**Kick-off: bare 200 mm linear axis**

Machine builders who order from our web shop want a small enclosed axis for pick-and-place and test rigs, to drive with their own motor. We will make a ball screw linear axis: size 45, stroke 200 mm, lead 10 mm. Plan on 6,000 a year. Works cost may be 190 euros, for a shop price near 550.

It travels singly by parcel. It must arrive greased and ready to run, and the buyer fits a motor without opening or adjusting it.

**Targets**
- 100 N thrust, 0.6 m/s, 15 m/s² with 5 kg; payload 10 kg when lying.
- On the slide: 600 N vertically, 300 N sideways at guide height, 5.5 N m roll, 4.7 N m pitch and yaw.
- 180 N across the input coupling, for belt drives.
- 4,000 km at rated thrust and coupling load.
- Repeatability 0.02 mm; reversing play up to 0.2 mm is acceptable.
- Homing against its own stops at 0.01 m/s.
- IP40, indoors, 0 to 50 °C, with a G1/8 port for sealing air.
- At most 390 mm long over the coupling, 60 mm high and 1.6 kg.

**It must fit**
- Our motor kits: centring spigot 32 mm across and 6 mm long, with a vee groove down to 29.6 mm; a 3 mm clocking pin 21.3 mm from the shaft, 30° off vertical; coupling jaws 15.1 mm across, ending 19.9 mm outside the drive face.
- Load plates: four M4 at 42 × 34 mm, two 4 H8 pin holes 34 mm apart.
- Side clamps for a body 45 mm wide, with vee grooves 6 mm above its base.
- Magnetic switches in a side groove 24.5 mm above the base, or a switch flag on two M2 at 24 mm.

We have machining, press, moulding and assembly shops, and regular suppliers of forgings, castings, profiles, sheet metal, gears, coatings and standard machine parts.

**Design reasoning**

**What the slide and the shaft must carry**

- 0.6 m/s at 10 mm a turn is 3,600 rpm.
- 100 N takes 100 × 0.010 / (2π × 0.9) = 0.18 N m. With up to 0.12 N m of idling friction, the coupling needs 0.30 N m.
- 5 kg plus about 0.25 kg of slide at 15 m/s² takes 79 N. With 10 kg, 100 N leaves 9.8 m/s².
- The 300 N side load acts at guide height but enters through the load face, 42.8 mm higher. That bends whatever joins the two.
- Belt pull of 180 N acts at the roots of the jaws, 14.3 mm outside the drive face.

**Decisions**

1. **One rail on the floor, the screw above it, the nut ahead of the block.** Two size 12 rails side by side need 54 mm for their blocks, and the body is 45 mm wide. So one rail carries everything, with a long block for pitch and yaw. The nut is 23 mm across. Over the block, whose top is at 19.2 mm, a holder with 2 mm walls would put its axis at 32.7 mm and need a radius of 13.5 mm. The cavity's sloping sides lie 11.8 mm from there. I put it in front of the block instead. The axis stays at 27.9 mm and the nut clears the rail by 2.2 mm. This costs length, which the brief has.

2. **A rolled screw without preload.** The brief accepts 0.2 mm of play, and 190 euros leaves no room for a ground, preloaded set. Whirling is no limit: with an 8.3 mm root, a 309 mm span and both ends taken as pivots, π/(2 × 0.309²) × 5,170 × 0.0083/4 = 176 Hz, or 10,600 rpm. The far bearing is free along the axis, because over 30 K aluminium and steel part by 309 × 11e-6 × 30 = 0.10 mm.

3. **The fixed bearing reaches into the motor spigot.** It is a double-row angular contact bearing, 8 × 22 × 11, with its outer face 2 mm outside the drive face. With load centres about 12 mm apart, the outer row carries 90 + 180 × 17.8/12 = 357 N. I estimate an L10 of 5,100 km from this load alone, without thrust. A bearing behind a separate lid, 6 mm deeper, would carry 447 N and last about half as long, 2,600 km. So one turned ring forms the spigot, the centring flange and the bearing seat. At 15 N m it clamps the bearing with an estimated 3.5 kN.

4. **The coupling hub also clamps the bearing.** It is pressed on a 7 mm knurled seat, and an M4 screw pulls it against the inner ring. There is no key. The buyer finds the hub fitted and only adds the motor kit.

5. **A steel band closes the slot.** Bellows that fold to a sixth of their open length need 40 mm at each end. The slide leaves 31 and 14 mm to the covers, so the axis would grow to about 389 mm, and 1 mm would be left for the bellows' end frames. A 0.1 mm stainless band lies over two magnet strips, rises 5.2 mm through the slide and lies down again. Bends of R60 give 190,000 × 0.1/120 = 158 MPa. At the far stop the band is flat 4 mm before its clamp.

6. **A neck through the slot, load bars outside the band.** The neck is 13.2 mm wide in a 14.4 mm slot, with a web and three ribs. The side load bends its top with 300 × 32.8 = 9,840 N mm. Over about 230 mm³ that is 43 MPa. The peak in the 0.7 mm blend is estimated at 150 MPa. The load pads stand 0.6 mm above the plastic cap, so metal carries the load plate.

7. **Dies where shape is costly.** The covers and the slide are die-cast in A380. Their ribs, corings and pockets come with the casting, and only seats, faces and holes are cut. At 6,000 a year this serves the cost aim better than milling from solid. Two dowels locate each cover, so nobody lines up bearings by hand.

8. **Soft stops 0.5 mm beyond each end.** TPU buffers leave the full stroke free. At one end the nut meets a buffer, at the other the slide does.

**How the pieces are made**

- Profile: 6063-T6, extruded, sawn, with rail seat and ends milled.
- Covers: die-cast, machined, painted. Slide: die-cast, machined.
- Retaining ring and jaw hub: turned from 6061-T6; the jaws are milled.
- Slide cap and deflectors: moulded acetal. Buffers: moulded TPU.
- Band and clamp plates: cut from hard-rolled 301 strip.
- Bought: rail and block, ball screw and nut with machined ends, bearings, magnets, dowels, clocking pin, circlip, port plug and screws.
- There are no cables or hoses. Two magnets in the slide work the optional switches, and the air port is plugged.

**Putting it together**

1. Glue the magnet strips into the profile.
2. Screw the slide to the block on its rail; add deflectors and magnets. Feed this in from the end and screw the rail down through the slot.
3. Feed in the screw, turn its nut into the slide, and fit the far bearing and circlip.
4. Build up the drive cover with dowels, bearing ring, pin and buffer. Push it home and screw it on.
5. Press on the hub with the screw's far end backed, so that no ball carries the force. Tighten its screw.
6. Fit the end cover with its dowels, buffer and plug.
7. Lay the band loose and screw on the cap. Clamp the drive end, run the slide to the far end, and clamp that end last.
8. Run in; measure idle torque, stroke and play.

For service, the four set screws and two cap screws free the band.

**Against the brief**

| Target | Verdict |
|---|---|
| Stroke 200 mm, lead 10 mm | Met; the stops allow 201 mm |
| 100 N, 0.6 m/s | Met by calculation with 0.30 N m at 3,600 rpm; the screw whirls only at 10,600 rpm and is rated 2.5 kN |
| 15 m/s² with 5 kg; 10 kg lying | Thrust met: 79 N of 100 N with 5 kg. Slide and guide to be tested: a load centred 20 mm above the load face gives up to 100 N × 46.1 mm = 4.6 N m of pitch, close to the 4.7 N m limit |
| 600 N vertically | To be tested; the guide is rated 3.72 kN |
| 300 N sideways | To be tested; the estimated 150 MPa is close to the casting's yield and above its fatigue strength of about 140 MPa, so the neck needs a larger blend than 0.7 mm before release |
| Roll, pitch and yaw | To be tested; pitch is estimated at 95 MPa in the slide's radii |
| 180 N on the coupling, 4,000 km | Not shown, and to be tested; the bearing is estimated at 5,100 km under the coupling load alone. 4,000 km allows its outer row 357 × (5,100/4,000)^(1/3) = 387 N, which leaves 30 N for the effect of 100 N thrust. The life under both must be worked out, and a bearing with a higher rating chosen if it falls short |
| Repeatability, play | To be tested at run-in |
| Homing at 0.01 m/s | To be tested |
| IP40 | Sealing and free running to be tested. A 1 mm wire must stay out; gaps are 0.53 mm under the slide's cross plate and 0.9 mm under the cap's rim. End walls that stop level with the rim would leave about 1.3 mm over the band's edges and 2.7 mm over the profile's top vee grooves. So each end wall has a lip that hangs 0.6 mm down over the band, which leaves 1.3 - 0.6 = 0.7 mm, and a tongue that hangs 1.9 mm down into each groove, which leaves 2.7 - 1.9 = 0.8 mm |
| 0 to 50 °C | Screw growth is free; the rest to be tested |
| 390 mm, 60 mm, 1.6 kg | Met: 354.2 mm, 54 mm, 1.44 kg |
| Interfaces | Sizes met; the M4 load threads, with their thin walls, are to be tested |
| Arrives ready to run | Guide, ball screw and bearings are greased; the rest to be tested by parcel drops |
| 190 euros | Not costed; rolled screw, castings and dowelled covers serve it. Suppliers' prices and our shop times must be added up first |

**Trade-offs I accept**

- Full roll applied all the time loads the guide like 2 × 5,500/12 = 917 N. On a 50 km rating that gives (3,720/917)³ × 50 = 3,300 km. The brief sets its 4,000 km at thrust and coupling load; whether buyers need it at full roll too is still to be asked.
- The buffers take homing, not a crash at full speed. The buyer's drive must prevent that.
- The screw can be driven back by the slide. An upright axis needs a motor brake, and the carton must hold the slide.
- The band has no sprung take-up. The cap's soles wear an estimated 0.15 mm in 5,000 km.
- The M4 load holes run through bars with walls of about 0.75 mm at the top. Screws may enter 8 mm at most.

design.py (build123d, millimetres) builds the pieces and their assembly, and ends with product, the parts list, where each made piece names the folder of its shop programs. Its other words: bodies: what moves as one, the first standing still; joins: how the copies of a body hold; joints: a tree, each at 0 in the pose drawn; flexible: thin and springy; stops: copies that meet at the end of a range; couples: gears, screws, belts and cables; order: each copy with the way it comes from, and how far; show: about six seconds of the product at work; stands: false if it is held, hung or bolted down; mounted: what a wall, door or bench holds; bends: pressed aside as the other moves; carries: the load of its use; yearly: how many are made in a year; spec: the ratings, loads, sizes and flows of such a product; aside: pushed off its place meanwhile; tools: tool points with their payload; unit: two parts of one bought reducer or screw. Part 1 of 2:

FILE: design.py
"""Ball screw linear axis, size 45, stroke 200, lead 10. x runs from the drive face, z from the base."""
import math

from build123d import *


# ---- The axis
STROKE = 200
OVERRUN = 0.5  # the buffers stand so far beyond each end, which leaves the whole stroke at any tolerance
LEAD = 10
AXIS_Z = 27.9  # ball screw above the base
HOME_X = 79.7  # slide centre at zero stroke
TRAVELLED = 39
SLIDE_X = HOME_X + TRAVELLED
THRUST, SIDE_LOAD, TOP_LOAD, SHAFT_LOAD = 100, 300, 600, 180  # rated, N
ROLL_MOMENT, GUIDE_DROP = 5500, 42.8  # N mm, about the guide centre, which lies so far under the slide top
DRAFT = 1  # outer faces of castings and mouldings, degrees
CORE_DRAFT = 3  # faces that shrink on to the die
CAST_R = 0.7  # inside corners of castings
EDGE, LEAD_IN = 0.3, 0.4  # chamfers of edges and small holes, and of seats
STOCK = 0.3  # on cast and extruded faces that are machined
TAP_MOUTH = 0.15  # tapped holes are countersunk so far beyond the thread

# ---- Profile
SIZE = 45
PROFILE_L = 312.5
TOP_CHAMFER = 0.8
EXTRUSION_R = 0.4
VEE = (3.6, 6.05, 7.7)  # mounting grooves from the nearest corner: edge, root, edge; roots 32.9 apart
VEE_DEPTH = 2
SENSOR_Z, SENSOR_W, SENSOR_DEPTH = 24.5, 5.1, 1.5  # groove for the switch holder
LINE_Z, LINE_W = 11.8, 0.7  # fine groove that marks the top of the side clamps
BAND_Z, RECESS_W = 44.4, 27.6  # the band's bed
SLOT_W, LIP_Z = 14.4, 42  # slot for the slide's neck; its lips reach in under the band's set screws
FLOOR_Z, NARROW_W, WIDE_W = 7.2, 29, 37  # cavity
WIDE_Z = (15, 17, 33.5)  # the cavity widens over the lower screw lands, then slopes in to the slot, so the lips bear the band clamps
CAVITY_R = 1.5
RAIL_Z, SEAT_PLAY = 6.2, 0.1  # milled seats of rail and block: each is pushed against the flank at -y, and the play lies at +y
STRIP_Y, STRIP_W, STRIP_H, STRIP_PLAY, GLUE_LINE = 11.9, 3, 1.5, 0.15, 0.05  # magnet strips
STRIP_TOP = BAND_Z - 0.1  # never proud of the band's bed
COVER_HOLES = [(y, z) for y in (-18, 18) for z in (11.5, 39.5)]
COVER_TAP_DEPTH, COVER_DRILL_DEPTH = 10.5, 13

# ---- Dowels 3 m6 x 8, pressed into the covers
# Their holes in the profile are jigged from the rail's seat. Each bearing then lies within 0.05 of the nut's axis, which the nut's radial play takes.
COVER_DOWELS = [(-17, 5.6), (17, 5.6)]
COVER_DOWEL_D, COVER_DOWEL_L, COVER_DOWEL_IN, COVER_DOWEL_LEAD = 3, 8, 4.5, 0.5
COVER_DOWEL_DRILL, COVER_DOWEL_TIGHT, COVER_DOWEL_SLIP = 2.8, 2.98, 3.02  # drill, and the reamers for cover and profile
COVER_DOWEL_REAM, REAM_ROOM = 4.5, 0.5

# ---- Threads: major diameter, pitch
M2, M2_5, M3, M4 = (2, 0.4), (2.5, 0.45), (3, 0.5), (4, 0.7)
NUT_THREAD, RING_THREAD = (18, 1), (26, 1)
PORT_THREAD = (9.728, 0.907)  # G1/8 to ISO 228, for sealing air or vacuum
M2_5_CLEAR, M3_CLEAR, M4_CLEAR = 2.9, 3.4, 4.5
DRILL_POINT = 118

# ---- Both covers; their joint face is x = 0, the profile lies toward +x
COVER_W, COVER_LOW, COVER_CHAMFER = 44, 0.5, 0.6
POCKET_W = 7  # screw pockets
LEDGE_W, LEDGE_L, LEDGE_Z, LEDGE_STEP = 28.6, 6.5, 45.9, 0.8  # band clamp
LEDGE_ARC = (2.2, 4.3)  # how far its step runs on to the cover, at the sides and in the middle
CLAMP_X, CLAMP_Y = 3.4, 8  # set screws, tightened to 0.2 N m; they press plate and band on the profile's lips
CORINGS = [(6.9, 7.9, 11.2, 9.2), (17, 25.5, 4.6, 18), (0, 43.85, 6.6, 3.4), (10.4, 42.4, 6.8, 3.8)]  # y, z, width, height
CORING_R = 1.5
BUFFER_SEAT_D, BUFFER_SEAT_L, BEAD_GROOVE_D, BEAD_GROOVE_W = 19, 2, 19.9, 1  # the buffer's bead snaps into the groove

# ---- Drive cover
DRIVE_T, DRIVE_TOP, DRIVE_POCKET = 14.8, 50.8, 3.5
DRIVE_CORING = 10.2  # depth of its corings
PILOT_D, PILOT_DEPTH = 36, 2.3  # recess H7 that centres the ring's flange
POCKET_REACH = 17.2  # the upper screw pockets run into that recess, to this radius
PIN_D, PIN_L, PIN_OUT, PIN_R, PIN_ANGLE = 3, 10, 3, 21.3, 30  # clocks the motor kit
PIN_AT = (-PIN_R * math.sin(math.radians(PIN_ANGLE)), AXIS_Z + PIN_R * math.cos(math.radians(PIN_ANGLE)))
PIN_WALL, PIN_CHAMFER, PIN_SLOT = 0.6, 0.6, 0.36
FIXED_BORE, FIXED_D, FIXED_W, FIXED_INNER = 8, 22, 11, 12.5  # double-row angular contact bearing 30/8
# The bearing lies far out, close under the jaws: the full 180 N there load its rows with 357 and 177 N, for an L10 of 5100 km.
FIXED_X = -2  # its outer face, from the drive face
SHOULDER_X = FIXED_X + FIXED_W
DRIVE_BOSS_D, DRIVE_BOSS_L = 27, 3.9
SEAL_ROOM_D, BUFFER_FLOOR_T, BUFFER_FLOOR_BORE = 19, 3, 13  # a wall behind the buffer keeps it off the bearing
BUFFER_FLOOR_X = DRIVE_T + DRIVE_BOSS_L - BUFFER_SEAT_L - BUFFER_FLOOR_T
THREAD_RELIEF, THREAD_RELIEF_D = 1.5, 26.3  # behind the ring's thread

# ---- Retaining ring: motor spigot, flange and bearing seat in one piece
# Tightened to 15 N m, it presses the bearing on the cover with 3.5 kN; a motor clamp that pulls with 2 kN takes about 0.6 kN off that.
SPIGOT_D, SPIGOT_L = 32, 6  # motor kit interface: centring spigot 32 with a clamping groove of 29.6
GROOVE_D, GROOVE_AT, GROOVE_R = 29.6, 2.9, 0.5  # a vee of 90 degrees with a round root
GROOVE_HALF = (SPIGOT_D - GROOVE_D) / 2 + GROOVE_R * (math.sqrt(2) - 1)
FLANGE_SUNK, FLANGE_T, FLANGE_PLAY = 0.2, 1.8, 0.04  # the flange lies under the drive face, on which the motor kit bears
RING_BORE, RING_PCD, RING_HOLE, RING_HOLE_DEPTH = 20, 25, 2.8, 2.2
RING_NECK_D, RING_GAP = 24.6, 0.3  # the gap lets the ring seat on the bearing, never on the cover
RING_L = SPIGOT_L + SHOULDER_X - RING_GAP
FLANGE_AT = SPIGOT_L + FLANGE_SUNK

# ---- Jaw hub
HUB_D, HUB_OUT = 15.5, 19.9  # takes the spider of the motor kit's jaw coupling
HUB_L = HUB_OUT + FIXED_X
COLLAR_D, COLLAR_L, COLLAR_BLEND = 16.3, 0.9, 0.8
JAW_D, JAW_L, JAW_TIP = 15.1, 5.6, 0.6
JAW_GAP_R, JAW_GAP_Y = 8, 8.7  # the curved flanks
HUB_NECK_D, COLLAR_OUT, HUB_CHAMFER = 13, 7.1, 0.5
HUB_NECK_L = COLLAR_OUT + FIXED_X
HUB_BORE, HUB_BORE_L, HUB_PRESS = 7, 5.4, 0.03  # H7, pressed on the journal's straight knurl; its screw clamps the bearing's inner ring
HUB_SINK_D, HUB_SINK = 8, 4.2

# ---- End cover
END_T, END_TOP, END_POCKET, END_DRAFT = 7, 49.6, 3, 2
END_X = DRIVE_T + PROFILE_L
END_CORING = 4
END_BOSS_D = 23.6
FLOAT_BORE, FLOAT_D, FLOAT_W, FLOAT_INNER = 6, 13, 5, 8.2  # ball bearing 686
FLOAT_SEAT_END, VENT_X, VENT_D = 1.3, 2.6, 2.5  # from the joint face
PLUG_L, PLUG_KEY, PLUG_SOCKET = 8, 5, 4  # DIN 906 R1/8

# ---- Buffer
BUFFER_D, BUFFER_BORE, BUFFER_T, BUFFER_SPIGOT, BUFFER_GRIP = 22, 14, 2.5, 1.8, 0.2
BEAD_D, BEAD_AT, BEAD_LAND = 19.7, 1.1, 0.1

# ---- Guide: miniature rail 12 with a long block
RAIL_L, RAIL_W, RAIL_H, RAIL_WAIST, RAIL_PITCH, RAIL_HOLES = 300, 12, 8, 10, 25, 12
RAIL_HOLE, RAIL_HEAD, RAIL_SINK = 3.5, 6, 4.5
BLOCK_H, BLOCK_GAP, BLOCK_W, BLOCK_L, BLOCK_STEEL, BLOCK_PITCH, BLOCK_TAP = 13, 3, 27, 45.4, 32.4, 20, 3.5
BLOCK_TOP = RAIL_Z + BLOCK_H
RAIL_X = DRIVE_T + PROFILE_L / 2
RAIL_SCREWS = [(k - (RAIL_HOLES - 1) / 2) * RAIL_PITCH for k in range(RAIL_HOLES)]
BLOCK_SCREWS = [(a * BLOCK_PITCH / 2, b * BLOCK_PITCH / 2) for a in (-1, 1) for b in (-1, 1)]

# ---- Slide; x = 0 at its centre
SLIDE_TOP, SLIDE_L, SLIDE_W = 54, 67.5, 43.5
PAD_PITCH, PAD_ROWS = 42, 34  # load face: four M4 at 42 x 34, and two pin holes 4 H8
PAD_HOLES = [(a * PAD_PITCH / 2, b * PAD_ROWS / 2) for a in (-1, 1) for b in (-1, 1)]
DOWEL_D, DOWEL_DEPTH, DOWEL_DRILL, DOWEL_DRILL_DEPTH = 4, 3.1, 3.8, 3.8  # their mouths have a lead-in
DOWELS = [(0, -PAD_ROWS / 2), (0, PAD_ROWS / 2)]
BAR_L, BAR_W, BAR_Y, BAR_R = 52.3, 5.8, 17.05, 0.6  # the two bars that end in the pads, at their roots
CAP_SCREWS = [(-8.4, 17.6), (8.4, -17.6)]
BRIDGE_L = 7.8  # gap between the pads, where the cap is screwed on
FLAG_L, FLAG_TOP, FLAG_PITCH, FLAG_Z, FLAG_R = 28, 50, 24, 48, 0.8  # seat of the switch flag: two M2 at 24
FLAG_TAP, FLAG_DRILL = 4, 5.2
HEAD_Z, PLATE_L = 45.6, 39  # cross plate under the band; its ends fall with the band
KEEL_Z, KEEL_W = 44.8, 25.6  # its underside dips into the band's recess
HAUNCH_Z = 45.3  # from the keel it runs on into the bars as a haunch
CROWN_L, CROWN_GAP, SHOE_Z = 11.6, 0.45, 46.9  # its middle rises to this gap under the band; the deflectors sit on both sides
NECK_L, NECK_W, NECK_TOP, RIB_T, WEB_T, WINDOW_R = 33, SLOT_W - 1.2, 44, 3, 3, 1.5
NECK_R = 1.5  # its upright corners
FOOT_W, FOOT_LOW, FOOT_TOP, BLOCK_SEAT_MOUTH = 30.4, 17.8, 23.2, 18.35
TUBE_D, TUBE_BORE = 16.4, 11.2
NUT_FACE, NUT_BOSS_D, NUT_BOSS_L = 36, 24, 12
STOP_FACE, STOP_D, STOP_L, COLLAR_CONE = 33, 21, 2.5, 0.7
NUT_TAP, NUT_CORE = 9.5, 11
WELL_D, WELL_Z = 6, 22.2  # ways to the block's screws
KEY_WELL_D, KEY_WELLS = 7, BLOCK_SCREWS[::3]  # two are wider through the plate, so a deflector goes in one way only
MAGNET_D, MAGNET_H, MAGNET_PLAY, MAGNET_Y, MAGNET_BOSS_D, MAGNET_CORE_D = 5, 3, 0.2, 17.6, 8.8, 3.2

# ---- Ball screw 10 x 10 with a cylindrical nut
SCREW_D, NUT_D, NUT_NOSE, NUT_BORE, WIPER_D, NUT_PCD, NUT_PIN = 10, 23, 8, 10.4, 14, 18.5, 2.5
STARTS, BALL_CIRCLE, TRACK_R, TURNS = 2, 10.4, 1.05, 30  # rolled right-hand tracks for 2 mm balls
NUT_L = HOME_X - OVERRUN - NUT_FACE - (DRIVE_T + DRIVE_BOSS_L + BUFFER_T)
END_BOSS_L = END_X - (HOME_X + STROKE + OVERRUN + STOP_FACE + BUFFER_T)
FLOAT_X = END_X - END_BOSS_L + BUFFER_SEAT_L + 0.5
HUB_SEAT, JOURNAL_TAP = 5, 10.5
CLIP_X = FLOAT_X + FLOAT_W
CLIP_GROOVE_D, CLIP_GROOVE_W, CLIP_LAND = 5.7, 0.8, 0.8  # groove to DIN 471 for a shaft of 6
CLIP_T, CLIP_BACK, CLIP_LUG, CLIP_EYE, CLIP_GAP = 0.7, 1.3, 2.7, 1.2, 0.8

# ---- Cover band and what guides it
BAND_W, BAND_T = 27, 0.1  # hard-rolled, and so magnetic; slit, with rounded edges
BAND_END_GAP = 0.6  # even lying flat it is shorter than the profile, so it never butts on both covers
BAND_R, BAND_ANGLE, CREST_Z, CREST_L = 60, 14, 49.6, 2
CLAMP_PLATE = (6, 26, 1)  # length, width, thickness
CLAMP_PLATE_R = 1
SHOE_FROM, SHOE_NOSE_R = 6.3, 0.4  # band deflector
PEG_PLAY, PEG_L, PEG_WALL = 0.2, 1.9, 1.2

# ---- Slide cap
CAP_W, CAP_Z, CAP_WALL, CAP_PLAY, CAP_EDGE = 42.6, 45.9, 1.5, 0.15, 0.4
CAP_MID_W, CAP_MID_TOP, CAP_SIDE_TOP = 29, 53, 53.4
STEP_Y = 14.2  # where the side strips step down to the middle
CAP_FLAT, CAP_FALL = 43, 1.2  # the arch: its level part, and how far its ends fall
WING_IN, WING_OUT, WING_BOW = 33.1, 30.4, 0.15  # the swept corners
CAP_SINK_D = 5.2
NOTCH_X, NOTCH_W, NOTCH_H = 17.5, 1.8, 0.5
RUNNERS, RUNNER_PITCH, RUNNER_T, HEADROOM = 7, 3.9, 1.3, 0.35  # ribs from end to end stiffen the roof, and clear the band's arch
SOLE_FROM, LIP_X, LIP_T = 27.6, 29, 1.5  # their ends and a cross rib form a sole of 60 mm2, which lays the band down again
SKIRT_T, SKIRT_IN, SKIRT_GAP = 0.9, 0.55, 0.8  # the end walls hang down to this gap over the flat band and in the profile's top grooves, so a 1 mm wire stays out

# ---- Screws: thread, length, head diameter, head height, socket across its lobes
DRIVE_SCREW, END_SCREW, HUB_SCREW = (M3, 20, 5.5, 3, 2.8), (M3, 12, 5.5, 3, 2.8), (M4, 12, 7, 4, 3.95)
RAIL_SCREW, BLOCK_SCREW = (M3, 8, 5.5, 3, 2.5), (M3, 6, 5.5, 3, 2.5)
CAP_SCREW_L, CAP_SCREW_HEAD, CAP_SCREW_RIM = 6, 4.7, 0.25
SET_SCREW_L, SET_SCREW_KEY = 4, 2

UP = (Align.CENTER, Align.CENTER, Align.MIN)
DOWN = (Align.CENTER, Align.CENTER, Align.MAX)


def tan(degrees):
    return math.tan(math.radians(degrees))


def core_d(thread):
    return thread[0] - thread[1]


def across(x, way=1):
    """The plane square to the axis at x, with y and z as its coordinates; way -1 looks back along the axis and mirrors y."""
    return Plane((x, 0, 0), x_dir=(0, way, 0), z_dir=(way, 0, 0))


def turned(outline, axis=Axis.Z):
    """A body of revolution: (radius, z) about z, or (x, radius) about x."""
    with BuildPart(mode=Mode.PRIVATE) as body:
        with BuildSketch(Plane.XZ):
            Polygon(*outline, align=None)
        revolve(axis=axis)
    return body.part


def on_axis(outline):
    """A body of revolution about the ball screw's axis, from (x, radius)."""
    return turned(outline, Axis.X).moved(Location((0, 0, AXIS_Z)))


def blind_hole(d, depth, drill, drill_depth, mouth=TAP_MOUTH):
    """A tapped or reamed hole down from z = 0, with its countersunk mouth, and the drilled hole and its point under it."""
    point = drill / 2 / tan(DRILL_POINT / 2)
    return turned([(0, 0), (d / 2 + mouth, 0), (d / 2, -mouth), (d / 2, -depth), (drill / 2, -depth), (drill / 2, -drill_depth), (0, -drill_depth - point)])


def open_hole(d, depth, mouth=TAP_MOUTH):
    """A hole down from z = 0, with its countersunk mouth."""
    return turned([(0, 0), (d / 2 + mouth, 0), (d / 2, -mouth), (d / 2, -depth), (0, -depth)])


# ---------------------------------------------------------------- profile

def profile_section():
    """The extruded section; the rail's seat comes from the die with its lead-ins, and with stock on its floor and flanks."""
    h, (near, root, far), bed = SIZE / 2, VEE, STRIP_W / 2 + STRIP_PLAY
    strip_floor = STRIP_TOP - STRIP_H - GLUE_LINE
    mouth, seat_z = RAIL_W / 2 + SEAT_PLAY + EDGE, RAIL_Z + STOCK
    outside = [(0, 0), (h - far, 0), (h - root, VEE_DEPTH), (h - near, 0), (h, 0),
               (h, near), (h - VEE_DEPTH, root), (h, far),
               (h, LINE_Z - LINE_W / 2), (h - LINE_W / 2, LINE_Z), (h, LINE_Z + LINE_W / 2),
               (h, SENSOR_Z - SENSOR_W / 2), (h - SENSOR_DEPTH, SENSOR_Z - SENSOR_W / 2 + SENSOR_DEPTH),
               (h - SENSOR_DEPTH, SENSOR_Z + SENSOR_W / 2 - SENSOR_DEPTH), (h, SENSOR_Z + SENSOR_W / 2),
               (h, SIZE - TOP_CHAMFER), (h - TOP_CHAMFER, SIZE), (h - near, SIZE), (h - root, SIZE - VEE_DEPTH), (h - far, SIZE)]
    lip = [(RECESS_W / 2, SIZE), (RECESS_W / 2, BAND_Z), (STRIP_Y + bed, BAND_Z), (STRIP_Y + bed, strip_floor),
           (STRIP_Y - bed, strip_floor), (STRIP_Y - bed, BAND_Z), (SLOT_W / 2, BAND_Z), (SLOT_W / 2, LIP_Z)]
    cavity = [(WIDE_W / 2, WIDE_Z[2]), (WIDE_W / 2, WIDE_Z[1]), (NARROW_W / 2, WIDE_Z[0]), (NARROW_W / 2, FLOOR_Z)]
    seat = [(mouth, FLOOR_Z), (mouth - FLOOR_Z + seat_z, seat_z), (0, seat_z)]
    tips = [(h, 0), (h - root, VEE_DEPTH), (h - VEE_DEPTH, root), (h - root, SIZE - VEE_DEPTH), *lip[-2:]]
    with BuildSketch(mode=Mode.PRIVATE) as section:
        Polygon(*outside, *lip, *cavity, *seat, align=None)
        for corners, radius in ((cavity, CAVITY_R), (tips, EXTRUSION_R)):
            fillet([v for v in section.vertices() if any(math.dist((v.X, v.Y), c) < 1e-6 for c in corners)], radius)
        mirror(about=Plane.YZ)
    return section.sketch


def make_profile():
    with BuildPart() as profile:
        with BuildSketch(across(-PROFILE_L / 2)):
            add(profile_section())
        extrude(amount=PROFILE_L)
        with Locations((0, SEAT_PLAY / 2, RAIL_Z)):  # the rail's seat
            Box(PROFILE_L, RAIL_W + SEAT_PLAY, RAIL_H, align=UP, mode=Mode.SUBTRACT)
        with Locations(*[(x, 0, RAIL_Z) for x in RAIL_SCREWS]):  # M3 through the floor
            add(open_hole(M3[0], RAIL_Z), mode=Mode.SUBTRACT)
        for way in (-1, 1):  # M3 and dowel holes for the covers
            with Locations(across(way * PROFILE_L / 2, way)):
                with Locations(*COVER_HOLES):
                    add(blind_hole(M3[0], COVER_TAP_DEPTH, core_d(M3), COVER_DRILL_DEPTH), mode=Mode.SUBTRACT)
                with Locations(*COVER_DOWELS):
                    add(blind_hole(COVER_DOWEL_SLIP, COVER_DOWEL_REAM, COVER_DOWEL_DRILL, COVER_DOWEL_REAM + REAM_ROOM, EDGE), mode=Mode.SUBTRACT)
    return profile.part


# ---------------------------------------------------------------- covers

def cover_outline(top):
    h, shoulder, c = COVER_W / 2, top - LEDGE_STEP, COVER_CHAMFER
    with BuildSketch(mode=Mode.PRIVATE) as outline:
        Polygon((-h, COVER_LOW), (h, COVER_LOW), (h, shoulder - c), (h - c, shoulder), (c - h, shoulder), (-h, shoulder - c), align=None)
        fillet(outline.vertices().group_by(Axis.Y)[0], COVER_CHAMFER)
    return outline.sketch


def cover_casting(thickness, top, draft, pocket, coring, boss_d, boss_l, pocket_reach=None):
    """What the two covers share, as cast: plate, band ledge, boss, screw pockets and corings."""
    with BuildPart(mode=Mode.PRIVATE) as step:  # the ledge's step on the cover's top, ending in an arc
        with BuildSketch(across(0, -1)):
            with Locations((0, top)):
                Rectangle(LEDGE_W, top - LEDGE_Z, align=(Align.CENTER, Align.MAX))
        extrude(amount=LEDGE_ARC[1] + 1, taper=DRAFT)
        with BuildSketch():
            with BuildLine():
                ThreePointArc((-LEDGE_ARC[0], -LEDGE_W / 2), (-LEDGE_ARC[1], 0), (-LEDGE_ARC[0], LEDGE_W / 2))
                Polyline((-LEDGE_ARC[0], LEDGE_W / 2), (1, LEDGE_W / 2 + 1), (1, -LEDGE_W / 2 - 1), (-LEDGE_ARC[0], -LEDGE_W / 2))
            make_face()
        extrude(amount=top + 1, mode=Mode.INTERSECT)
    with BuildPart(mode=Mode.PRIVATE) as corings:  # open toward the profile
        with BuildSketch(across(0, -1)):
            for y, z, w, h in CORINGS:
                with Locations(*{(y, z), (-y, z)}):
                    RectangleRounded(w, h, CORING_R)
        extrude(amount=coring, taper=CORE_DRAFT)
        fillet(corings.edges().group_by(Axis.X)[0], CAST_R)
    with BuildPart(mode=Mode.PRIVATE) as cover:
        with BuildSketch(across(0, -1)):
            add(cover_outline(top))
        extrude(amount=thickness, taper=draft)
        add(step.part)
        with BuildSketch(across(0)):  # ledge, with a lead-in for the clamp plate
            with Locations((0, top)):
                Rectangle(LEDGE_W, top - LEDGE_Z, align=(Align.CENTER, Align.MAX))
        extrude(amount=LEDGE_L, taper=DRAFT)
        chamfer(cover.edges().group_by(Axis.X)[-1].sort_by(Axis.Z)[0], EDGE)
        with BuildSketch(Plane.XZ):  # boss
            with Locations((0, AXIS_Z)):
                Polygon((-1, 0), (boss_l, 0), (boss_l, boss_d / 2 - boss_l * tan(CORE_DRAFT)), (0, boss_d / 2), (0, boss_d / 2 + 1), (-1, boss_d / 2 + 1), align=None)
            fillet([v for v in vertices() if math.dist((v.X, v.Y), (0, AXIS_Z + boss_d / 2)) < 1e-6], CAST_R)
        revolve(axis=Axis((0, 0, AXIS_Z), (1, 0, 0)))
        add(corings.part, mode=Mode.SUBTRACT)
        with BuildSketch(across(pocket - thickness, -1)):  # screw pockets, open to the sides
            with Locations(*[(y + math.copysign(POCKET_W / 2, y), z) for y, z in COVER_HOLES]):
                SlotOverall(2 * POCKET_W, POCKET_W)
            for y, z in COVER_HOLES[1::2] if pocket_reach else ():
                with Locations(Location((y, z), math.degrees(math.atan2(AXIS_Z - z, -y)))):
                    Rectangle(math.hypot(y, z - AXIS_Z) - pocket_reach, POCKET_W, align=(Align.MIN, Align.CENTER))
        extrude(amount=pocket, taper=-CORE_DRAFT, mode=Mode.SUBTRACT)
    return cover.part


def cover_cuts(thickness, top, boss_l):
    """What is machined alike in both covers: the buffer's seat, two M4 for the set screws, four screw holes, two tight dowel holes."""
    floor = boss_l - BUFFER_SEAT_L
    with BuildPart(mode=Mode.PRIVATE) as cuts:
        add(on_axis([(floor, 0), (floor, BEAD_GROOVE_D / 2), (floor + BEAD_GROOVE_W, BEAD_GROOVE_D / 2), (floor + BEAD_GROOVE_W, BUFFER_SEAT_D / 2),
                     (boss_l - LEAD_IN, BUFFER_SEAT_D / 2), (boss_l, BUFFER_SEAT_D / 2 + LEAD_IN), (boss_l, 0)]))
        with Locations((CLAMP_X, -CLAMP_Y, top), (CLAMP_X, CLAMP_Y, top)):
            add(open_hole(M4[0], top - LEDGE_Z))
        with BuildSketch(across(0, -1)):
            with Locations(*COVER_HOLES):
                Circle(M3_CLEAR / 2)
        extrude(amount=thickness)
        with Locations(across(0)):
            with Locations(*COVER_DOWELS):
                add(blind_hole(COVER_DOWEL_TIGHT, COVER_DOWEL_IN, COVER_DOWEL_DRILL, COVER_DOWEL_IN + REAM_ROOM, EDGE))
    return cuts.part


def drive_cover_casting():
    return cover_casting(DRIVE_T, DRIVE_TOP, DRAFT, DRIVE_POCKET, DRIVE_CORING, DRIVE_BOSS_D, DRIVE_BOSS_L, POCKET_REACH)


def end_cover_casting():
    return cover_casting(END_T, END_TOP, END_DRAFT, END_POCKET, END_CORING, END_BOSS_D, END_BOSS_L)


def seal_room():
    """The cored room between the bearing's shoulder and the buffer's floor, in the drive cover."""
    start, floor = SHOULDER_X - DRIVE_T - 1, BUFFER_FLOOR_X - DRIVE_T
    with BuildPart(mode=Mode.PRIVATE) as room:
        add(on_axis([(start, 0), (start, SEAL_ROOM_D / 2 + tan(CORE_DRAFT)), (floor, SEAL_ROOM_D / 2 - (BUFFER_FLOOR_X - SHOULDER_X) * tan(CORE_DRAFT)), (floor, 0)]))
        fillet(room.edges().filter_by(GeomType.CIRCLE).sort_by(Axis.X)[-1], CAST_R)
    return room.part


def floor_bore():
    """The cored way of the screw through the buffer's floor."""
    floor, r = BUFFER_FLOOR_X - DRIVE_T, BUFFER_FLOOR_BORE / 2
    return on_axis([(floor, 0), (floor, r), (DRIVE_BOSS_L, r + (DRIVE_BOSS_L - floor) * tan(CORE_DRAFT)), (DRIVE_BOSS_L, 0)])


def make_drive_cover():
    face, major = -DRIVE_T, RING_THREAD[0] / 2
    recess, shoulder = face + PILOT_DEPTH, face + SHOULDER_X
    with BuildPart() as cover:
        add(drive_cover_casting())
        add(on_axis([(face, 0), (face, PILOT_D / 2 + EDGE), (face + EDGE, PILOT_D / 2), (recess, PILOT_D / 2),  # recess for the flange
                     (recess, major + TAP_MOUTH), (recess + TAP_MOUTH, major), (shoulder - THREAD_RELIEF, major),  # thread of the ring
                     (shoulder - THREAD_RELIEF, THREAD_RELIEF_D / 2), (shoulder, THREAD_RELIEF_D / 2), (shoulder, 0)]), mode=Mode.SUBTRACT)
        add(seal_room(), mode=Mode.SUBTRACT)
        add(floor_bore(), mode=Mode.SUBTRACT)
        add(cover_cuts(DRIVE_T, DRIVE_TOP, DRIVE_BOSS_L), mode=Mode.SUBTRACT)
        with Locations(outward(face, *PIN_AT)):
            add(open_hole(PIN_D, PIN_L - PIN_OUT, LEAD_IN), mode=Mode.SUBTRACT)
    return cover.part


def make_end_cover():
    seat, port = END_BOSS_L - BUFFER_SEAT_L, PORT_THREAD[0] / 2
    with BuildPart() as cover:
        add(end_cover_casting())
        add(on_axis([(-END_T, 0), (-END_T, port + TAP_MOUTH), (TAP_MOUTH - END_T, port), (FLOAT_SEAT_END, port),  # air port
                     (FLOAT_SEAT_END, FLOAT_D / 2), (seat - LEAD_IN, FLOAT_D / 2), (seat, FLOAT_D / 2 + LEAD_IN), (seat, 0)]), mode=Mode.SUBTRACT)  # bearing seat, H7
        add(cover_cuts(END_T, END_TOP, END_BOSS_L), mode=Mode.SUBTRACT)
        with Locations((VENT_X, 0, AXIS_Z)):  # leads the air round the bearing into the profile
            Cylinder(VENT_D / 2, END_BOSS_D + 1, rotation=(90, 0, 0), mode=Mode.SUBTRACT)
    return cover.part


def make_retaining_ring():
    """z = 0 is its outer face; the shoulder in its bore presses on the bearing's outer ring."""
    spigot, flange, neck, major = SPIGOT_D / 2, (PILOT_D - FLANGE_PLAY) / 2, RING_NECK_D / 2, RING_THREAD[0] / 2
    groove, back, shoulder = GROOVE_AT - SPIGOT_L, -FLANGE_AT - FLANGE_T, -SPIGOT_L - FIXED_X
    with BuildPart() as ring:
        with BuildSketch(Plane.XZ):
            Polygon((RING_BORE / 2, 0), (spigot - EDGE, 0), (spigot, -EDGE), (spigot, groove + GROOVE_HALF), (spigot - GROOVE_HALF, groove), (spigot, groove - GROOVE_HALF),
                    (spigot, -FLANGE_AT), (flange, -FLANGE_AT), (flange, back + EDGE), (flange - EDGE, back),
                    (neck, back), (neck, back - THREAD_RELIEF), (major, back - THREAD_RELIEF), (major, major - neck - RING_L), (neck, -RING_L),
                    (FIXED_D / 2 + LEAD_IN, -RING_L), (FIXED_D / 2, LEAD_IN - RING_L), (FIXED_D / 2, shoulder), (RING_BORE / 2, shoulder), align=None)  # bearing seat, H7
            fillet([v for v in vertices() if abs(v.Y - groove) < 1e-6], GROOVE_R)
        revolve(axis=Axis.Z)
        with PolarLocations(RING_PCD / 2, 4):  # for a pin wrench
            Cylinder(RING_HOLE / 2, RING_HOLE_DEPTH, align=DOWN, mode=Mode.SUBTRACT)
    return ring.part


def make_jaw_hub():
    """z = 0 bears on the bearing's inner ring; the jaws stand at +x and -x."""
    root, c = HUB_L - JAW_L, HUB_CHAMFER
    with BuildPart() as hub:
        with BuildSketch(Plane.XZ):
            Polygon((HUB_BORE / 2 + EDGE, 0), (HUB_NECK_D / 2 - c, 0), (HUB_NECK_D / 2, c), (HUB_NECK_D / 2, HUB_NECK_L),
                    (COLLAR_D / 2 - EDGE, HUB_NECK_L), (COLLAR_D / 2, HUB_NECK_L + EDGE), (COLLAR_D / 2, HUB_NECK_L + COLLAR_L),
                    (HUB_D / 2, HUB_NECK_L + COLLAR_L + COLLAR_BLEND), (HUB_D / 2, root - (HUB_D - JAW_D) / 2), (JAW_D / 2, root),
                    (JAW_D / 2, HUB_L - JAW_TIP), (JAW_D / 2 - JAW_TIP, HUB_L), (HUB_SINK_D / 2, HUB_L),
                    (HUB_SINK_D / 2, root - HUB_SINK), (M4_CLEAR / 2, root - HUB_SINK), (M4_CLEAR / 2, HUB_BORE_L),
                    (HUB_BORE / 2, HUB_BORE_L), (HUB_BORE / 2, EDGE), align=None)
        revolve(axis=Axis.Z)
        with Locations((0, -JAW_GAP_Y), (0, JAW_GAP_Y)):  # gaps between the jaws, with a lead-in for the spider
            add(turned([(0, root), (JAW_GAP_R, root), (JAW_GAP_R, HUB_L - LEAD_IN), (JAW_GAP_R + LEAD_IN, HUB_L), (0, HUB_L)]), mode=Mode.SUBTRACT)
    return hub.part


def make_buffer():
    """z = 0 lies on the cover's boss; the spigot grips its bore, and the bead snaps behind it."""
    grip, lean = (BUFFER_SEAT_D + BUFFER_GRIP) / 2, BUFFER_T * tan(CORE_DRAFT)
    with BuildPart() as buffer:
        with BuildSketch(Plane.XZ):
            Polygon((BUFFER_BORE / 2, 0), (BUFFER_BORE / 2 + BUFFER_SPIGOT * tan(CORE_DRAFT), -BUFFER_SPIGOT), (grip - EDGE, -BUFFER_SPIGOT),
                    (BEAD_D / 2, -BEAD_AT - BEAD_LAND), (BEAD_D / 2, -BEAD_AT), (grip, -BEAD_AT), (grip, 0),
                    (BUFFER_D / 2, 0), (BUFFER_D / 2 - lean, BUFFER_T), (BUFFER_BORE / 2 + lean, BUFFER_T), align=None)
        revolve(axis=Axis.Z)
    return buffer.part


# ---------------------------------------------------------------- band

BAND_SIN, BAND_COS = math.sin(math.radians(BAND_ANGLE)), math.cos(math.radians(BAND_ANGLE))
BAND_STRAIGHT = (CREST_Z - BAND_Z - (2 * BAND_R + BAND_T) * (1 - BAND_COS)) / BAND_SIN
BAND_FOOT = CREST_L / 2 + (2 * BAND_R + BAND_T) * BAND_SIN + BAND_STRAIGHT * BAND_COS
BAND_ENDS = (DRIVE_T + BAND_END_GAP - SLIDE_X, END_X - BAND_END_GAP - SLIDE_X)


def on_crest(angle, above=0.0):
    """(x, z) on the bend that leaves the crest, so far above the band's underside."""
    a = math.radians(angle)
    return CREST_L / 2 + (BAND_R + above) * math.sin(a), CREST_Z - BAND_R + (BAND_R + above) * math.cos(a)


def on_foot(angle, above=0.0):
    """(x, z) on the bend that meets the band's bed."""
    a, r = math.radians(angle), BAND_R + BAND_T - above
    return BAND_FOOT - r * math.sin(a), BAND_Z + BAND_R + BAND_T - r * math.cos(a)


def make_cover_band():
    """As it lies in the axis, lifted through the slide; x = 0 at the slide's centre."""
    with BuildPart() as band:
        with BuildSketch(Plane.XZ):
            with BuildLine():
                for end in BAND_ENDS:
                    way = math.copysign(1, end)
                    for above in (0, BAND_T):
                        crest = [(way * x, z) for x, z in (on_crest(k * BAND_ANGLE / 2, above) for k in (0, 1, 2))]
                        foot = [(way * x, z) for x, z in (on_foot(k * BAND_ANGLE / 2, above) for k in (2, 1, 0))]
                        Line((0, CREST_Z + above), crest[0])
                        ThreePointArc(*crest)
                        Line(crest[-1], foot[0])
                        ThreePointArc(*foot)
                        Line(foot[-1], (end, BAND_Z + above))
                    Line((end, BAND_Z), (end, BAND_Z + BAND_T))
            make_face()
        extrude(amount=BAND_W / 2, both=True)
    return band.part


def make_clamp_plate():
    with BuildPart() as plate:
        with BuildSketch():
            RectangleRounded(*CLAMP_PLATE[:2], CLAMP_PLATE_R)
        extrude(amount=CLAMP_PLATE[2])
    return plate.part


def make_deflector():
    """The shoe on which the band slides over the slide; a thick and a thin peg locate it in the wells of the block's screws, and band and cap keep it there."""
    start = math.degrees(math.asin((SHOE_FROM - CREST_L / 2) / BAND_R))
    top = [on_crest(angle) for angle in (start, (start + BAND_ANGLE) / 2, BAND_ANGLE)]
    with BuildPart() as shoe:
        with BuildSketch(Plane.XZ):
            with BuildLine():
                ThreePointArc(*top)
                Polyline(top[-1], (top[-1][0] + 0.1, SHOE_Z), (SHOE_FROM - 0.1, SHOE_Z), top[0])
            make_face()
            fillet([v for v in vertices() if v.Y > SHOE_Z + 0.1], SHOE_NOSE_R)
        extrude(amount=BAND_W / 2, both=True)
        for place in BLOCK_SCREWS[2:]:
            peg, tip = ((KEY_WELL_D if place in KEY_WELLS else WELL_D) - PEG_PLAY) / 2, SHOE_Z - PEG_L
            with Locations(place):
                add(turned([(peg - PEG_WALL, tip), (peg - EDGE, tip), (peg, tip + EDGE), (peg, SHOE_Z), (peg - PEG_WALL - PEG_L * tan(CORE_DRAFT), SHOE_Z)]))
    return shoe.part


# ---------------------------------------------------------------- slide

ROOF_Z = CAP_MID_TOP - CAP_WALL


def under_head(reach):
    """All below the underside of the slide's head, which rises from the keel toward both sides by the draft."""
    keel, step = KEEL_W / 2, KEEL_W / 2 + HAUNCH_Z - KEEL_Z
    with BuildPart(mode=Mode.PRIVATE) as room:
        with BuildSketch(across(0)):
            Polygon((0, -reach), (reach, -reach), *[(y, z + y * tan(DRAFT)) for y, z in ((reach, HEAD_Z), (BAR_Y, HEAD_Z), (step, HAUNCH_Z), (keel, KEEL_Z), (0, KEEL_Z))], align=None)
            mirror(about=Plane.YZ)
        extrude(amount=reach, both=True)
    return room.part


def slide_casting(stock=0.0):
    """The slide as cast, with stock on the pads and on the nut's face."""
    with BuildPart(mode=Mode.PRIVATE) as head:
        with BuildSketch(Plane.XY.offset(HEAD_Z)):  # bars
            with Locations((0, -BAR_Y), (0, BAR_Y)):
                RectangleRounded(BAR_L, BAR_W, BAR_R)
        extrude(amount=SLIDE_TOP + stock - HEAD_Z, taper=DRAFT)
        with BuildSketch(Plane.XY.offset(ROOF_Z)):  # gaps for the cap's bridges
            with Locations(*CAP_SCREWS):
                Rectangle(BRIDGE_L, 2 * BAR_W)
        extrude(amount=SLIDE_TOP + stock - ROOF_Z, taper=-CORE_DRAFT, mode=Mode.SUBTRACT)
        with BuildSketch(Plane.XZ):  # cross plate: a crown between the seats of the deflectors, and a ramp beyond each
            with BuildLine():
                angle = math.degrees(math.asin((CROWN_L - CREST_L) / 2 / BAND_R))
                crown = [on_crest(k * angle / 2, -CROWN_GAP) for k in (0, 1, 2)]
                (x, z), tip = on_crest(BAND_ANGLE, -CROWN_GAP), PLATE_L / 2 - 0.1
                ramp = [(x + (z - SHOE_Z) / tan(BAND_ANGLE), SHOE_Z), (tip, z - (tip - x) * tan(BAND_ANGLE))]
                ThreePointArc(*crown)
                Polyline(crown[-1], (CROWN_L / 2 + 0.1, SHOE_Z), *ramp, (PLATE_L / 2, KEEL_Z), (0, KEEL_Z), (0, crown[0][1]), crown[0])
            make_face()
            mirror(about=Plane.YZ)
        extrude(amount=BAR_Y, both=True)
        roots = [e for e in head.edges() if abs(abs(e.center().Y) - BAR_Y + BAR_W / 2) < 0.1 and ramp[1][1] < e.center().Z < SHOE_Z + 0.1]
        fillet(roots, CAST_R)  # seats and ramps blend into the bars
        with BuildSketch(Plane.XY.offset(HEAD_Z)):  # flag seats
            with Locations((0, BAR_Y / 2 + SLIDE_W / 4), (0, -BAR_Y / 2 - SLIDE_W / 4)):
                Rectangle(FLAG_L, SLIDE_W / 2 - BAR_Y)
        extrude(amount=FLAG_TOP - HEAD_Z, taper=DRAFT)
        fillet([e for e in head.edges().filter_by(Axis.Y) if abs(e.center().Z - FLAG_TOP) < 1e-6], FLAG_R)
        add(under_head(SLIDE_L), mode=Mode.SUBTRACT)
    window_l = (NECK_L - 3 * RIB_T) / 2
    boss, stop = NUT_BOSS_L - NUT_FACE, STOP_FACE - STOP_L
    with BuildPart(mode=Mode.PRIVATE) as windows:  # they leave a web and three ribs
        with BuildSketch(Plane.XZ.offset(WEB_T / 2)):
            with Locations(*[(way * (RIB_T + window_l) / 2, NECK_TOP) for way in (-1, 1)]):
                RectangleRounded(window_l, NECK_TOP - BLOCK_TOP, WINDOW_R, align=(Align.CENTER, Align.MAX))
        extrude(amount=NECK_W / 2, taper=-CORE_DRAFT)
        fillet(windows.edges().group_by(Axis.Y)[-1], CAST_R)
        mirror(about=Plane.XZ)
    with BuildPart(mode=Mode.PRIVATE) as slide:
        with BuildSketch(Plane.XZ):  # neck
            with Locations((0, BLOCK_TOP + 1)):
                Rectangle(NECK_L, KEEL_Z - BLOCK_TOP, align=(Align.CENTER, Align.MIN))
        extrude(amount=NECK_W / 2, both=True, taper=DRAFT)
        fillet([e for e in slide.edges().filter_by(Axis.Z) if abs(e.center().Y) > WEB_T], NECK_R)
        add(head.part)
        roots = [e for e in slide.edges() if KEEL_Z < e.center().Z < HAUNCH_Z and abs(e.center().X) < NECK_L / 2 and abs(e.center().Y) < SLOT_W / 2]
        fillet(roots, CAST_R)  # the neck blends into the keel
        add(windows.part, mode=Mode.SUBTRACT)
        with BuildSketch(Plane.XZ):  # foot
            with Locations((0, FOOT_LOW)):
                RectangleRounded(NECK_L + 1, FOOT_TOP - FOOT_LOW, 1, align=(Align.CENTER, Align.MIN))
        extrude(amount=FOOT_W / 2, both=True, taper=DRAFT)
        with BuildSketch(Plane.XZ):  # gussets toward the nut and the stop
            tube_top = AXIS_Z + TUBE_D / 2 - 1
            Polygon((boss - 1, tube_top), (stop + 1, tube_top), (stop + 1, AXIS_Z + STOP_D / 2 - 1), (NECK_L / 2 - 1, NECK_TOP),
                    (1 - NECK_L / 2, NECK_TOP), (boss - 1, AXIS_Z + NUT_BOSS_D / 2 - 1), align=None)
        extrude(amount=WEB_T / 2, both=True, taper=CORE_DRAFT)
        with BuildSketch(Plane.XZ):  # tube round the screw, with the nut's boss and the stop collar
            with Locations((0, AXIS_Z)):
                Polygon((-NUT_FACE - stock, 0), (-NUT_FACE - stock, NUT_BOSS_D / 2), (boss, NUT_BOSS_D / 2), (boss + COLLAR_CONE, TUBE_D / 2),
                        (stop - COLLAR_CONE, TUBE_D / 2), (stop, STOP_D / 2), (STOP_FACE, STOP_D / 2), (STOP_FACE, 0), align=None)
            fillet(vertices().group_by(Axis.Y)[1], CAST_R)
        revolve(axis=Axis((0, 0, AXIS_Z), (1, 0, 0)))
        with BuildSketch(across(boss)):  # the web blends into the tube
            with Locations((0, AXIS_Z)):
                Circle(TUBE_D / 2)
                Rectangle(WEB_T, TUBE_D / 2 + 1, align=(Align.CENTER, Align.MIN))
            fillet([v for v in vertices() if abs(v.Y - AXIS_Z - TUBE_D / 2) < 0.5], CAST_R)
        extrude(amount=stop - boss)
        with BuildSketch(Plane.XZ):  # arms that carry the magnets out to the sensor grooves
            with Locations((0, SENSOR_Z)):
                Circle(MAGNET_BOSS_D / 2)
        extrude(amount=MAGNET_Y, both=True, taper=DRAFT)
        seat, core = (MAGNET_D + MAGNET_PLAY) / 2, MAGNET_CORE_D / 2
        for side in (1, -1):
            with Locations(Location((0, 0, SENSOR_Z), (-90 * side, 0, 0))):
                add(turned([(0, TUBE_D / 2), (core - EDGE, TUBE_D / 2), (core, MAGNET_Y - MAGNET_H), (seat, MAGNET_Y - MAGNET_H),
                            (seat + MAGNET_H * tan(DRAFT), MAGNET_Y), (0, MAGNET_Y)]), mode=Mode.SUBTRACT)
        add(on_axis([(-NUT_FACE - 1, 0), (-NUT_FACE - 1, TUBE_BORE / 2 + (NUT_FACE + 1) * tan(DRAFT)), (0, TUBE_BORE / 2),
                     (STOP_FACE, TUBE_BORE / 2 + STOP_FACE * tan(DRAFT)), (STOP_FACE, 0)]), mode=Mode.SUBTRACT)
    return slide.part


def make_slide():
    with BuildPart() as slide:
        add(slide_casting())
        with BuildSketch(across(0)):  # seat of the guide block, between two shoulders with lead-ins
            near, far, mouth = -BLOCK_W / 2, BLOCK_W / 2 + SEAT_PLAY, BLOCK_SEAT_MOUTH
            Polygon((near - 1, mouth - 1), (far + 1, mouth - 1), (far, mouth), (far, BLOCK_TOP), (near, BLOCK_TOP), (near, mouth), align=None)
        extrude(amount=NECK_L / 2 + 1, both=True, mode=Mode.SUBTRACT)
        with Locations(*[(x, y, SHOE_Z) for x, y in BLOCK_SCREWS]):
            add(open_hole(WELL_D, SHOE_Z - WELL_Z, EDGE), mode=Mode.SUBTRACT)
            Cylinder(M3_CLEAR / 2, SHOE_Z - BLOCK_TOP, align=DOWN, mode=Mode.SUBTRACT)
        with Locations(*[(x, y, SHOE_Z) for x, y in KEY_WELLS]):
            add(open_hole(KEY_WELL_D, SHOE_Z - NECK_TOP, EDGE), mode=Mode.SUBTRACT)
            Cylinder(KEY_WELL_D / 2 + EDGE, CAST_R, align=UP, mode=Mode.SUBTRACT)  # the lead-in runs out through the plate's blend
        major, core = NUT_THREAD[0] / 2, core_d(NUT_THREAD) / 2
        add(on_axis([(-NUT_FACE, 0), (-NUT_FACE, major + EDGE), (EDGE - NUT_FACE, major), (NUT_TAP - NUT_FACE, major), (NUT_TAP - NUT_FACE, core),
                     (NUT_CORE - NUT_FACE, core), (NUT_CORE - NUT_FACE, 0)]), mode=Mode.SUBTRACT)
        for thread, holes, top in ((M4, PAD_HOLES, SLIDE_TOP), (M2_5, CAP_SCREWS, ROOF_Z)):
            with Locations(*[(x, y, top) for x, y in holes]):
                add(open_hole(thread[0], top - HEAD_Z), mode=Mode.SUBTRACT)
        with Locations(*[(x, y, SLIDE_TOP) for x, y in DOWELS]):
            add(blind_hole(DOWEL_D, DOWEL_DEPTH, DOWEL_DRILL, DOWEL_DRILL_DEPTH, EDGE), mode=Mode.SUBTRACT)
        with Locations(*[Location((way * FLAG_PITCH / 2, side * SLIDE_W / 2, FLAG_Z), (-90 * side, 0, 0)) for way in (-1, 1) for side in (-1, 1)]):
            add(blind_hole(M2[0], FLAG_TAP, core_d(M2), FLAG_DRILL), mode=Mode.SUBTRACT)
    return slide.part


def cap_body(top, inset, wings):
    """The cap's middle, or its swept side strips, as a solid with an arched top; inset gives the room inside."""
    end, side = SLIDE_L / 2 + 1, CAP_W / 2 - inset
    with BuildPart(mode=Mode.PRIVATE) as body:
        with BuildSketch(Plane.XY.offset(CAP_Z)):
            if wings:
                a, b = (WING_IN - inset, STEP_Y - 1), (WING_OUT - inset, side)
                with BuildLine():
                    SagittaArc(a, b, -WING_BOW)
                    Polyline(b, (0, side), (0, 0), (a[0], 0), a)
                make_face()
                mirror(about=Plane.YZ)
                mirror(about=Plane.XZ)
            else:
                Rectangle(SLIDE_L - 2 * inset, CAP_MID_W - 2 * inset)
        extrude(amount=SLIDE_TOP - CAP_Z, taper=DRAFT)
        with BuildSketch(Plane.XZ):
            with BuildLine():
                fall = CAP_FALL * ((end - CAP_FLAT / 2) / (SLIDE_L / 2 - CAP_FLAT / 2)) ** 2
                TangentArc((CAP_FLAT / 2, top), (end, top - fall), tangent=(1, 0))
                Polyline((end, top - fall), (end, CAP_Z), (0, CAP_Z), (0, top), (CAP_FLAT / 2, top))
            make_face()
            mirror(about=Plane.YZ)
        extrude(amount=SLIDE_W, both=True, mode=Mode.INTERSECT)
        if not inset:  # round the edges that show
            raised = [e for e in body.edges() if e.center().Z > CAP_Z + 1]
            fillet([e for e in raised if (abs(e.center().Y) > CAP_MID_W / 2 if wings else abs(e.center().X) > WING_IN)], CAP_EDGE)
    return body.part


def cap_skin():
    """The cap's outside."""
    with BuildPart(mode=Mode.PRIVATE) as skin:
        add(cap_body(CAP_SIDE_TOP, 0, True))
        with BuildSketch(across(0)):  # the middle lies lower than the side strips
            Polygon((EDGE - STEP_Y, CAP_Z), (STEP_Y - EDGE, CAP_Z), (STEP_Y + 0.1, SLIDE_TOP), (-STEP_Y - 0.1, SLIDE_TOP), align=None)
        extrude(amount=SLIDE_L, both=True, mode=Mode.SUBTRACT)
        add(cap_body(CAP_MID_TOP, 0, False))
    return skin.part


def cap_room():
    """Its inside, with the windows for the pads and the flag seats."""
    with BuildPart(mode=Mode.PRIVATE) as room:
        add(cap_body(ROOF_Z, CAP_W / 2 - BAR_Y - BAR_W / 2 - CAP_PLAY, True))
        add(cap_body(ROOF_Z, CAP_WALL, False))
        with BuildSketch(Plane.XY.offset(CAP_Z)):
            with Locations((0, -BAR_Y), (0, BAR_Y)):
                RectangleRounded(BAR_L + 2 * CAP_PLAY, BAR_W + 2 * CAP_PLAY, BAR_R + CAP_PLAY)
            with Locations(*CAP_SCREWS):
                Rectangle(BRIDGE_L - 3 * CAP_PLAY, 2 * BAR_W, mode=Mode.SUBTRACT)
        extrude(amount=SLIDE_TOP - CAP_Z, taper=DRAFT)
        with BuildSketch(Plane.XZ) as openings:
            h, lean = FLAG_L / 2 + 2 * CAP_PLAY, (FLAG_TOP - CAP_Z) * tan(DRAFT)
            Polygon((-h, CAP_Z), (h, CAP_Z), (h - lean, FLAG_TOP + 2 * CAP_PLAY), (lean - h, FLAG_TOP + 2 * CAP_PLAY), align=None)
            fillet(openings.vertices().group_by(Axis.Y)[-1], FLAG_R + CAP_PLAY)
            with Locations((-NOTCH_X, CAP_Z), (NOTCH_X, CAP_Z)):
                Trapezoid(NOTCH_W, NOTCH_H, 75, align=(Align.CENTER, Align.MIN))
        extrude(amount=SLIDE_W / 2 + 1, both=True)
    return room.part

def cap_ribs():
    """Runners under the roof, and two cross ribs. They clear the band's arch, then follow it down and lay it back on the magnets."""
    end = SLIDE_L / 2 - CAP_WALL
    start, stop = (math.degrees(math.asin((BAND_FOOT - x) / BAND_R)) for x in (SOLE_FROM, end - LEAD_IN))
    arch = [on_crest(k * BAND_ANGLE / 2, BAND_T + HEADROOM) for k in (0, 1, 2)]
    sole = [on_foot(angle, BAND_T) for angle in (start, (start + stop) / 2, stop)]
    with BuildPart(mode=Mode.PRIVATE) as ribs:
        with BuildSketch(Plane.XY.offset(ROOF_Z)):
            with GridLocations(0, RUNNER_PITCH, 1, RUNNERS):
                Rectangle(2 * end + CAP_WALL, RUNNER_T)
            with Locations((-LIP_X, 0), (LIP_X, 0)):
                Rectangle(LIP_T, (RUNNERS - 1) * RUNNER_PITCH)
        extrude(amount=BAND_Z - ROOF_Z, taper=DRAFT / 2)
        with BuildSketch(Plane.XZ):
            with BuildLine():
                ThreePointArc(*arch)
                Line(arch[-1], sole[0])
                ThreePointArc(*sole)
                Polyline(sole[-1], (end + LEAD_IN, CAP_Z), (end + LEAD_IN, ROOF_Z), (0, ROOF_Z), (0, arch[0][1]), arch[0])
            make_face()
            mirror(about=Plane.YZ)
        extrude(amount=BAND_W / 2, both=True, mode=Mode.INTERSECT)
    return ribs.part


def cap_skirts():
    """What hangs from the end walls: a lip over the band, and a tongue in each top groove of the profile."""
    near, root, far = VEE
    slant, y = math.atan2(WING_IN - WING_OUT, CAP_W / 2 - STEP_Y + 1), SIZE / 2 - root
    x, s, c = WING_IN - SKIRT_IN - (y - STEP_Y + 1) * math.tan(slant), math.sin(slant), math.cos(slant)
    top, tip, low = CAP_Z + EDGE, SIZE - VEE_DEPTH + SKIRT_GAP, BAND_Z + BAND_T + SKIRT_GAP
    spread = (top - tip) / VEE_DEPTH / c
    with BuildPart(mode=Mode.PRIVATE) as skirts:
        with BuildSketch(Plane((x, y, 0), x_dir=(-s, c, 0), z_dir=(c, s, 0))):  # along the swept wall
            Polygon((0, tip), ((root - near) * spread, top), ((root - far) * spread, top), align=None)
            fillet(vertices().group_by(Axis.Y)[0], EXTRUSION_R)
        extrude(amount=SKIRT_T / 2, both=True)
        mirror(about=Plane.XZ)
        with Locations((SLIDE_L / 2 - SKIRT_IN, 0, low)):
            Box(SKIRT_T, BAND_W, top - low, align=UP)
        mirror(about=Plane.YZ)
    return skirts.part


def cap_screw_hole():
    sink = (CAP_SINK_D - M2_5_CLEAR) / 2
    return turned([(0, ROOF_Z), (M2_5_CLEAR / 2, ROOF_Z), (M2_5_CLEAR / 2, CAP_SIDE_TOP - sink), (CAP_SINK_D / 2, CAP_SIDE_TOP), (0, CAP_SIDE_TOP)])


def make_slide_cap():
    with BuildPart() as cap:
        add(cap_skin())
        add(cap_room(), mode=Mode.SUBTRACT)
        add(cap_ribs())
        add(cap_skirts())
        with Locations(*CAP_SCREWS):
            add(cap_screw_hole(), mode=Mode.SUBTRACT)
    return cap.part


# ---------------------------------------------------------------- bought parts

def rail_bar(length, play):
    """The rail's section with its two ball tracks, grown by the play."""
    w, n, h = RAIL_W / 2 + play, RAIL_WAIST / 2 + play, RAIL_H
    with BuildPart(mode=Mode.PRIVATE) as bar:
        with BuildSketch(Plane.YZ):
            Polygon((0, -play), (w, -play), (w, h * 0.45), (n, h * 0.58), (n, h * 0.68), (w, h * 0.8), (w, h * 0.95 + play),
                    (w - h * 0.05, h + play), (0, h + play), align=None)
            mirror(about=Plane.YZ)
        extrude(amount=length / 2, both=True)
    return bar.part


def make_guide_rail():
    with BuildPart() as rail:
        add(rail_bar(RAIL_L, 0))
        with Locations(*[(x, 0, RAIL_H) for x in RAIL_SCREWS]):
            CounterBoreHole(RAIL_HOLE / 2, RAIL_HEAD / 2, RAIL_SINK)
    return rail.part


def make_guide_block():
    with BuildPart() as block:
        with Locations((0, 0, BLOCK_GAP)):
            Box(BLOCK_STEEL, BLOCK_W, BLOCK_H - BLOCK_GAP, align=UP)
            chamfer(block.edges().filter_by(Axis.X).group_by(Axis.Z)[-1], EDGE)
            Box(BLOCK_L, BLOCK_W - 0.8, BLOCK_H - BLOCK_GAP - 0.5, align=UP)  # ball returns and end seals
        add(rail_bar(BLOCK_L, 0.15), mode=Mode.SUBTRACT)
        with Locations(*[(x, y, BLOCK_H) for x, y in BLOCK_SCREWS]):
            Cylinder(M3[0] / 2, BLOCK_TAP, align=DOWN, mode=Mode.SUBTRACT)
    return block.part


def rolled_lead():
    """One lead of the rolled bar, along z."""
    with BuildPart(mode=Mode.PRIVATE) as track:
        with BuildLine() as helix:
            Helix(LEAD, 1.5 * LEAD, BALL_CIRCLE / 2, center=(0, 0, -LEAD / 4))
        with BuildSketch(Plane(helix.line @ 0, z_dir=helix.line % 0)):
            Circle(TRACK_R)
        sweep(path=helix.line, is_frenet=True)
    with BuildPart(mode=Mode.PRIVATE) as bar:
        Cylinder(SCREW_D / 2, LEAD, align=UP)
        with PolarLocations(0, STARTS, start_angle=30):
            add(track.part, mode=Mode.SUBTRACT)
    return bar.part


def make_ball_screw():
    """x = 0 is the drive face. Its ends come machined: a tapped journal with the hub's seat, and a floating journal with a circlip groove; bearing seats j5."""
    start, end, step = FIXED_X - HUB_SEAT, CLIP_X + CLIP_GROOVE_W + CLIP_LAND, FIXED_X + EDGE
    seat = (HUB_BORE + HUB_PRESS) / 2  # straight knurl DIN 82 RAA 0.5, drawn plain
    with BuildPart() as screw:
        with BuildSketch(Plane.XZ):
            Polygon((start, 0), (start, seat - EDGE), (start + 2 * EDGE, seat), (step, seat), (step, FIXED_BORE / 2 - EDGE), (step + EDGE, FIXED_BORE / 2), (FLOAT_X, FIXED_BORE / 2),
                    (FLOAT_X, FLOAT_BORE / 2), (CLIP_X, FLOAT_BORE / 2), (CLIP_X, CLIP_GROOVE_D / 2), (CLIP_X + CLIP_GROOVE_W, CLIP_GROOVE_D / 2),
                    (CLIP_X + CLIP_GROOVE_W, FLOAT_BORE / 2), (end - EDGE, FLOAT_BORE / 2), (end, FLOAT_BORE / 2 - EDGE), (end, 0), align=None)
        revolve(axis=Axis.X)
        with Locations(*[across(SHOULDER_X + k * LEAD) for k in range(TURNS)]):
            add(rolled_lead())
        with Locations(across(start, -1)):
            add(blind_hole(M4[0], JOURNAL_TAP, core_d(M4), JOURNAL_TAP + 2), mode=Mode.SUBTRACT)
    return screw.part


def make_ball_nut():
    """x = 0 is the shoulder that bears on the slide; the threaded nose points to +x."""
    nose, bore = NUT_THREAD[0] / 2, NUT_BORE / 2
    with BuildPart() as nut:
        with BuildSketch(Plane.XZ):
            Polygon((1 - NUT_L, bore), (1 - NUT_L, WIPER_D / 2), (-NUT_L, WIPER_D / 2), (-NUT_L, NUT_D / 2 - LEAD_IN), (LEAD_IN - NUT_L, NUT_D / 2),
                    (0, NUT_D / 2), (0, nose - 0.7), (1.5, nose - 0.7), (1.5, nose), (NUT_NOSE - 0.7, nose), (NUT_NOSE, nose - 0.7),
                    (NUT_NOSE, WIPER_D / 2), (NUT_NOSE - 1, WIPER_D / 2), (NUT_NOSE - 1, bore), align=None)
        revolve(axis=Axis.X)
        with BuildSketch(across(-NUT_L)):  # for a pin wrench
            with PolarLocations(NUT_PCD / 2, 2):
                Circle(NUT_PIN / 2)
        extrude(amount=3, mode=Mode.SUBTRACT)
        with Locations((-NUT_L / 2, 0, NUT_D / 2), (-NUT_L / 2, 0, -NUT_D / 2)):  # the two ball returns lie a little under the surface
            Box(NUT_L - 5, 6, 2, mode=Mode.SUBTRACT)
    return nut.part


def bearing_ring(bore, outside, width):
    with BuildPart() as ring:
        Cylinder(outside / 2, width, align=UP)
        Cylinder(bore / 2, width, align=UP, mode=Mode.SUBTRACT)
    return ring.part


def bearing_outer_ring(inner, outside, width):
    """With the balls and the seals, which lie back from both faces."""
    r, land, back = outside / 2, outside / 2 - 0.15 * (outside - inner), 0.3
    with BuildPart() as ring:
        with BuildSketch(Plane.XZ):
            Polygon((inner / 2 + 0.1, back), (land, back), (land, 0), (r - 0.2, 0), (r, 0.2), (r, width - 0.2), (r - 0.2, width), (land, width),
                    (land, width - back), (inner / 2 + 0.1, width - back), align=None)
        revolve(axis=Axis.Z)
    return ring.part


def cap_head_screw(thread, length, head_d, head_h, socket, lobes):
    r = thread[0] / 2
    with BuildPart() as screw:
        with BuildSketch(Plane.XZ):
            Polygon((0, -length), (0.76 * r, -length), (r, 0.24 * r - length), (r, 0), (head_d / 2, 0), (head_d / 2, 0.9 * head_h),
                    (0.91 * head_d / 2, head_h), (0, head_h), align=None)
        revolve(axis=Axis.Z)
        with BuildSketch(Plane.XY.offset(head_h)):
            if lobes:
                Circle(socket / 2)
                with PolarLocations(0.55 * socket, 6):
                    Circle(0.19 * socket, mode=Mode.SUBTRACT)
            else:
                RegularPolygon(socket / 2, 6, major_radius=False)
        extrude(amount=-0.5 * head_h, mode=Mode.SUBTRACT)
    return screw.part
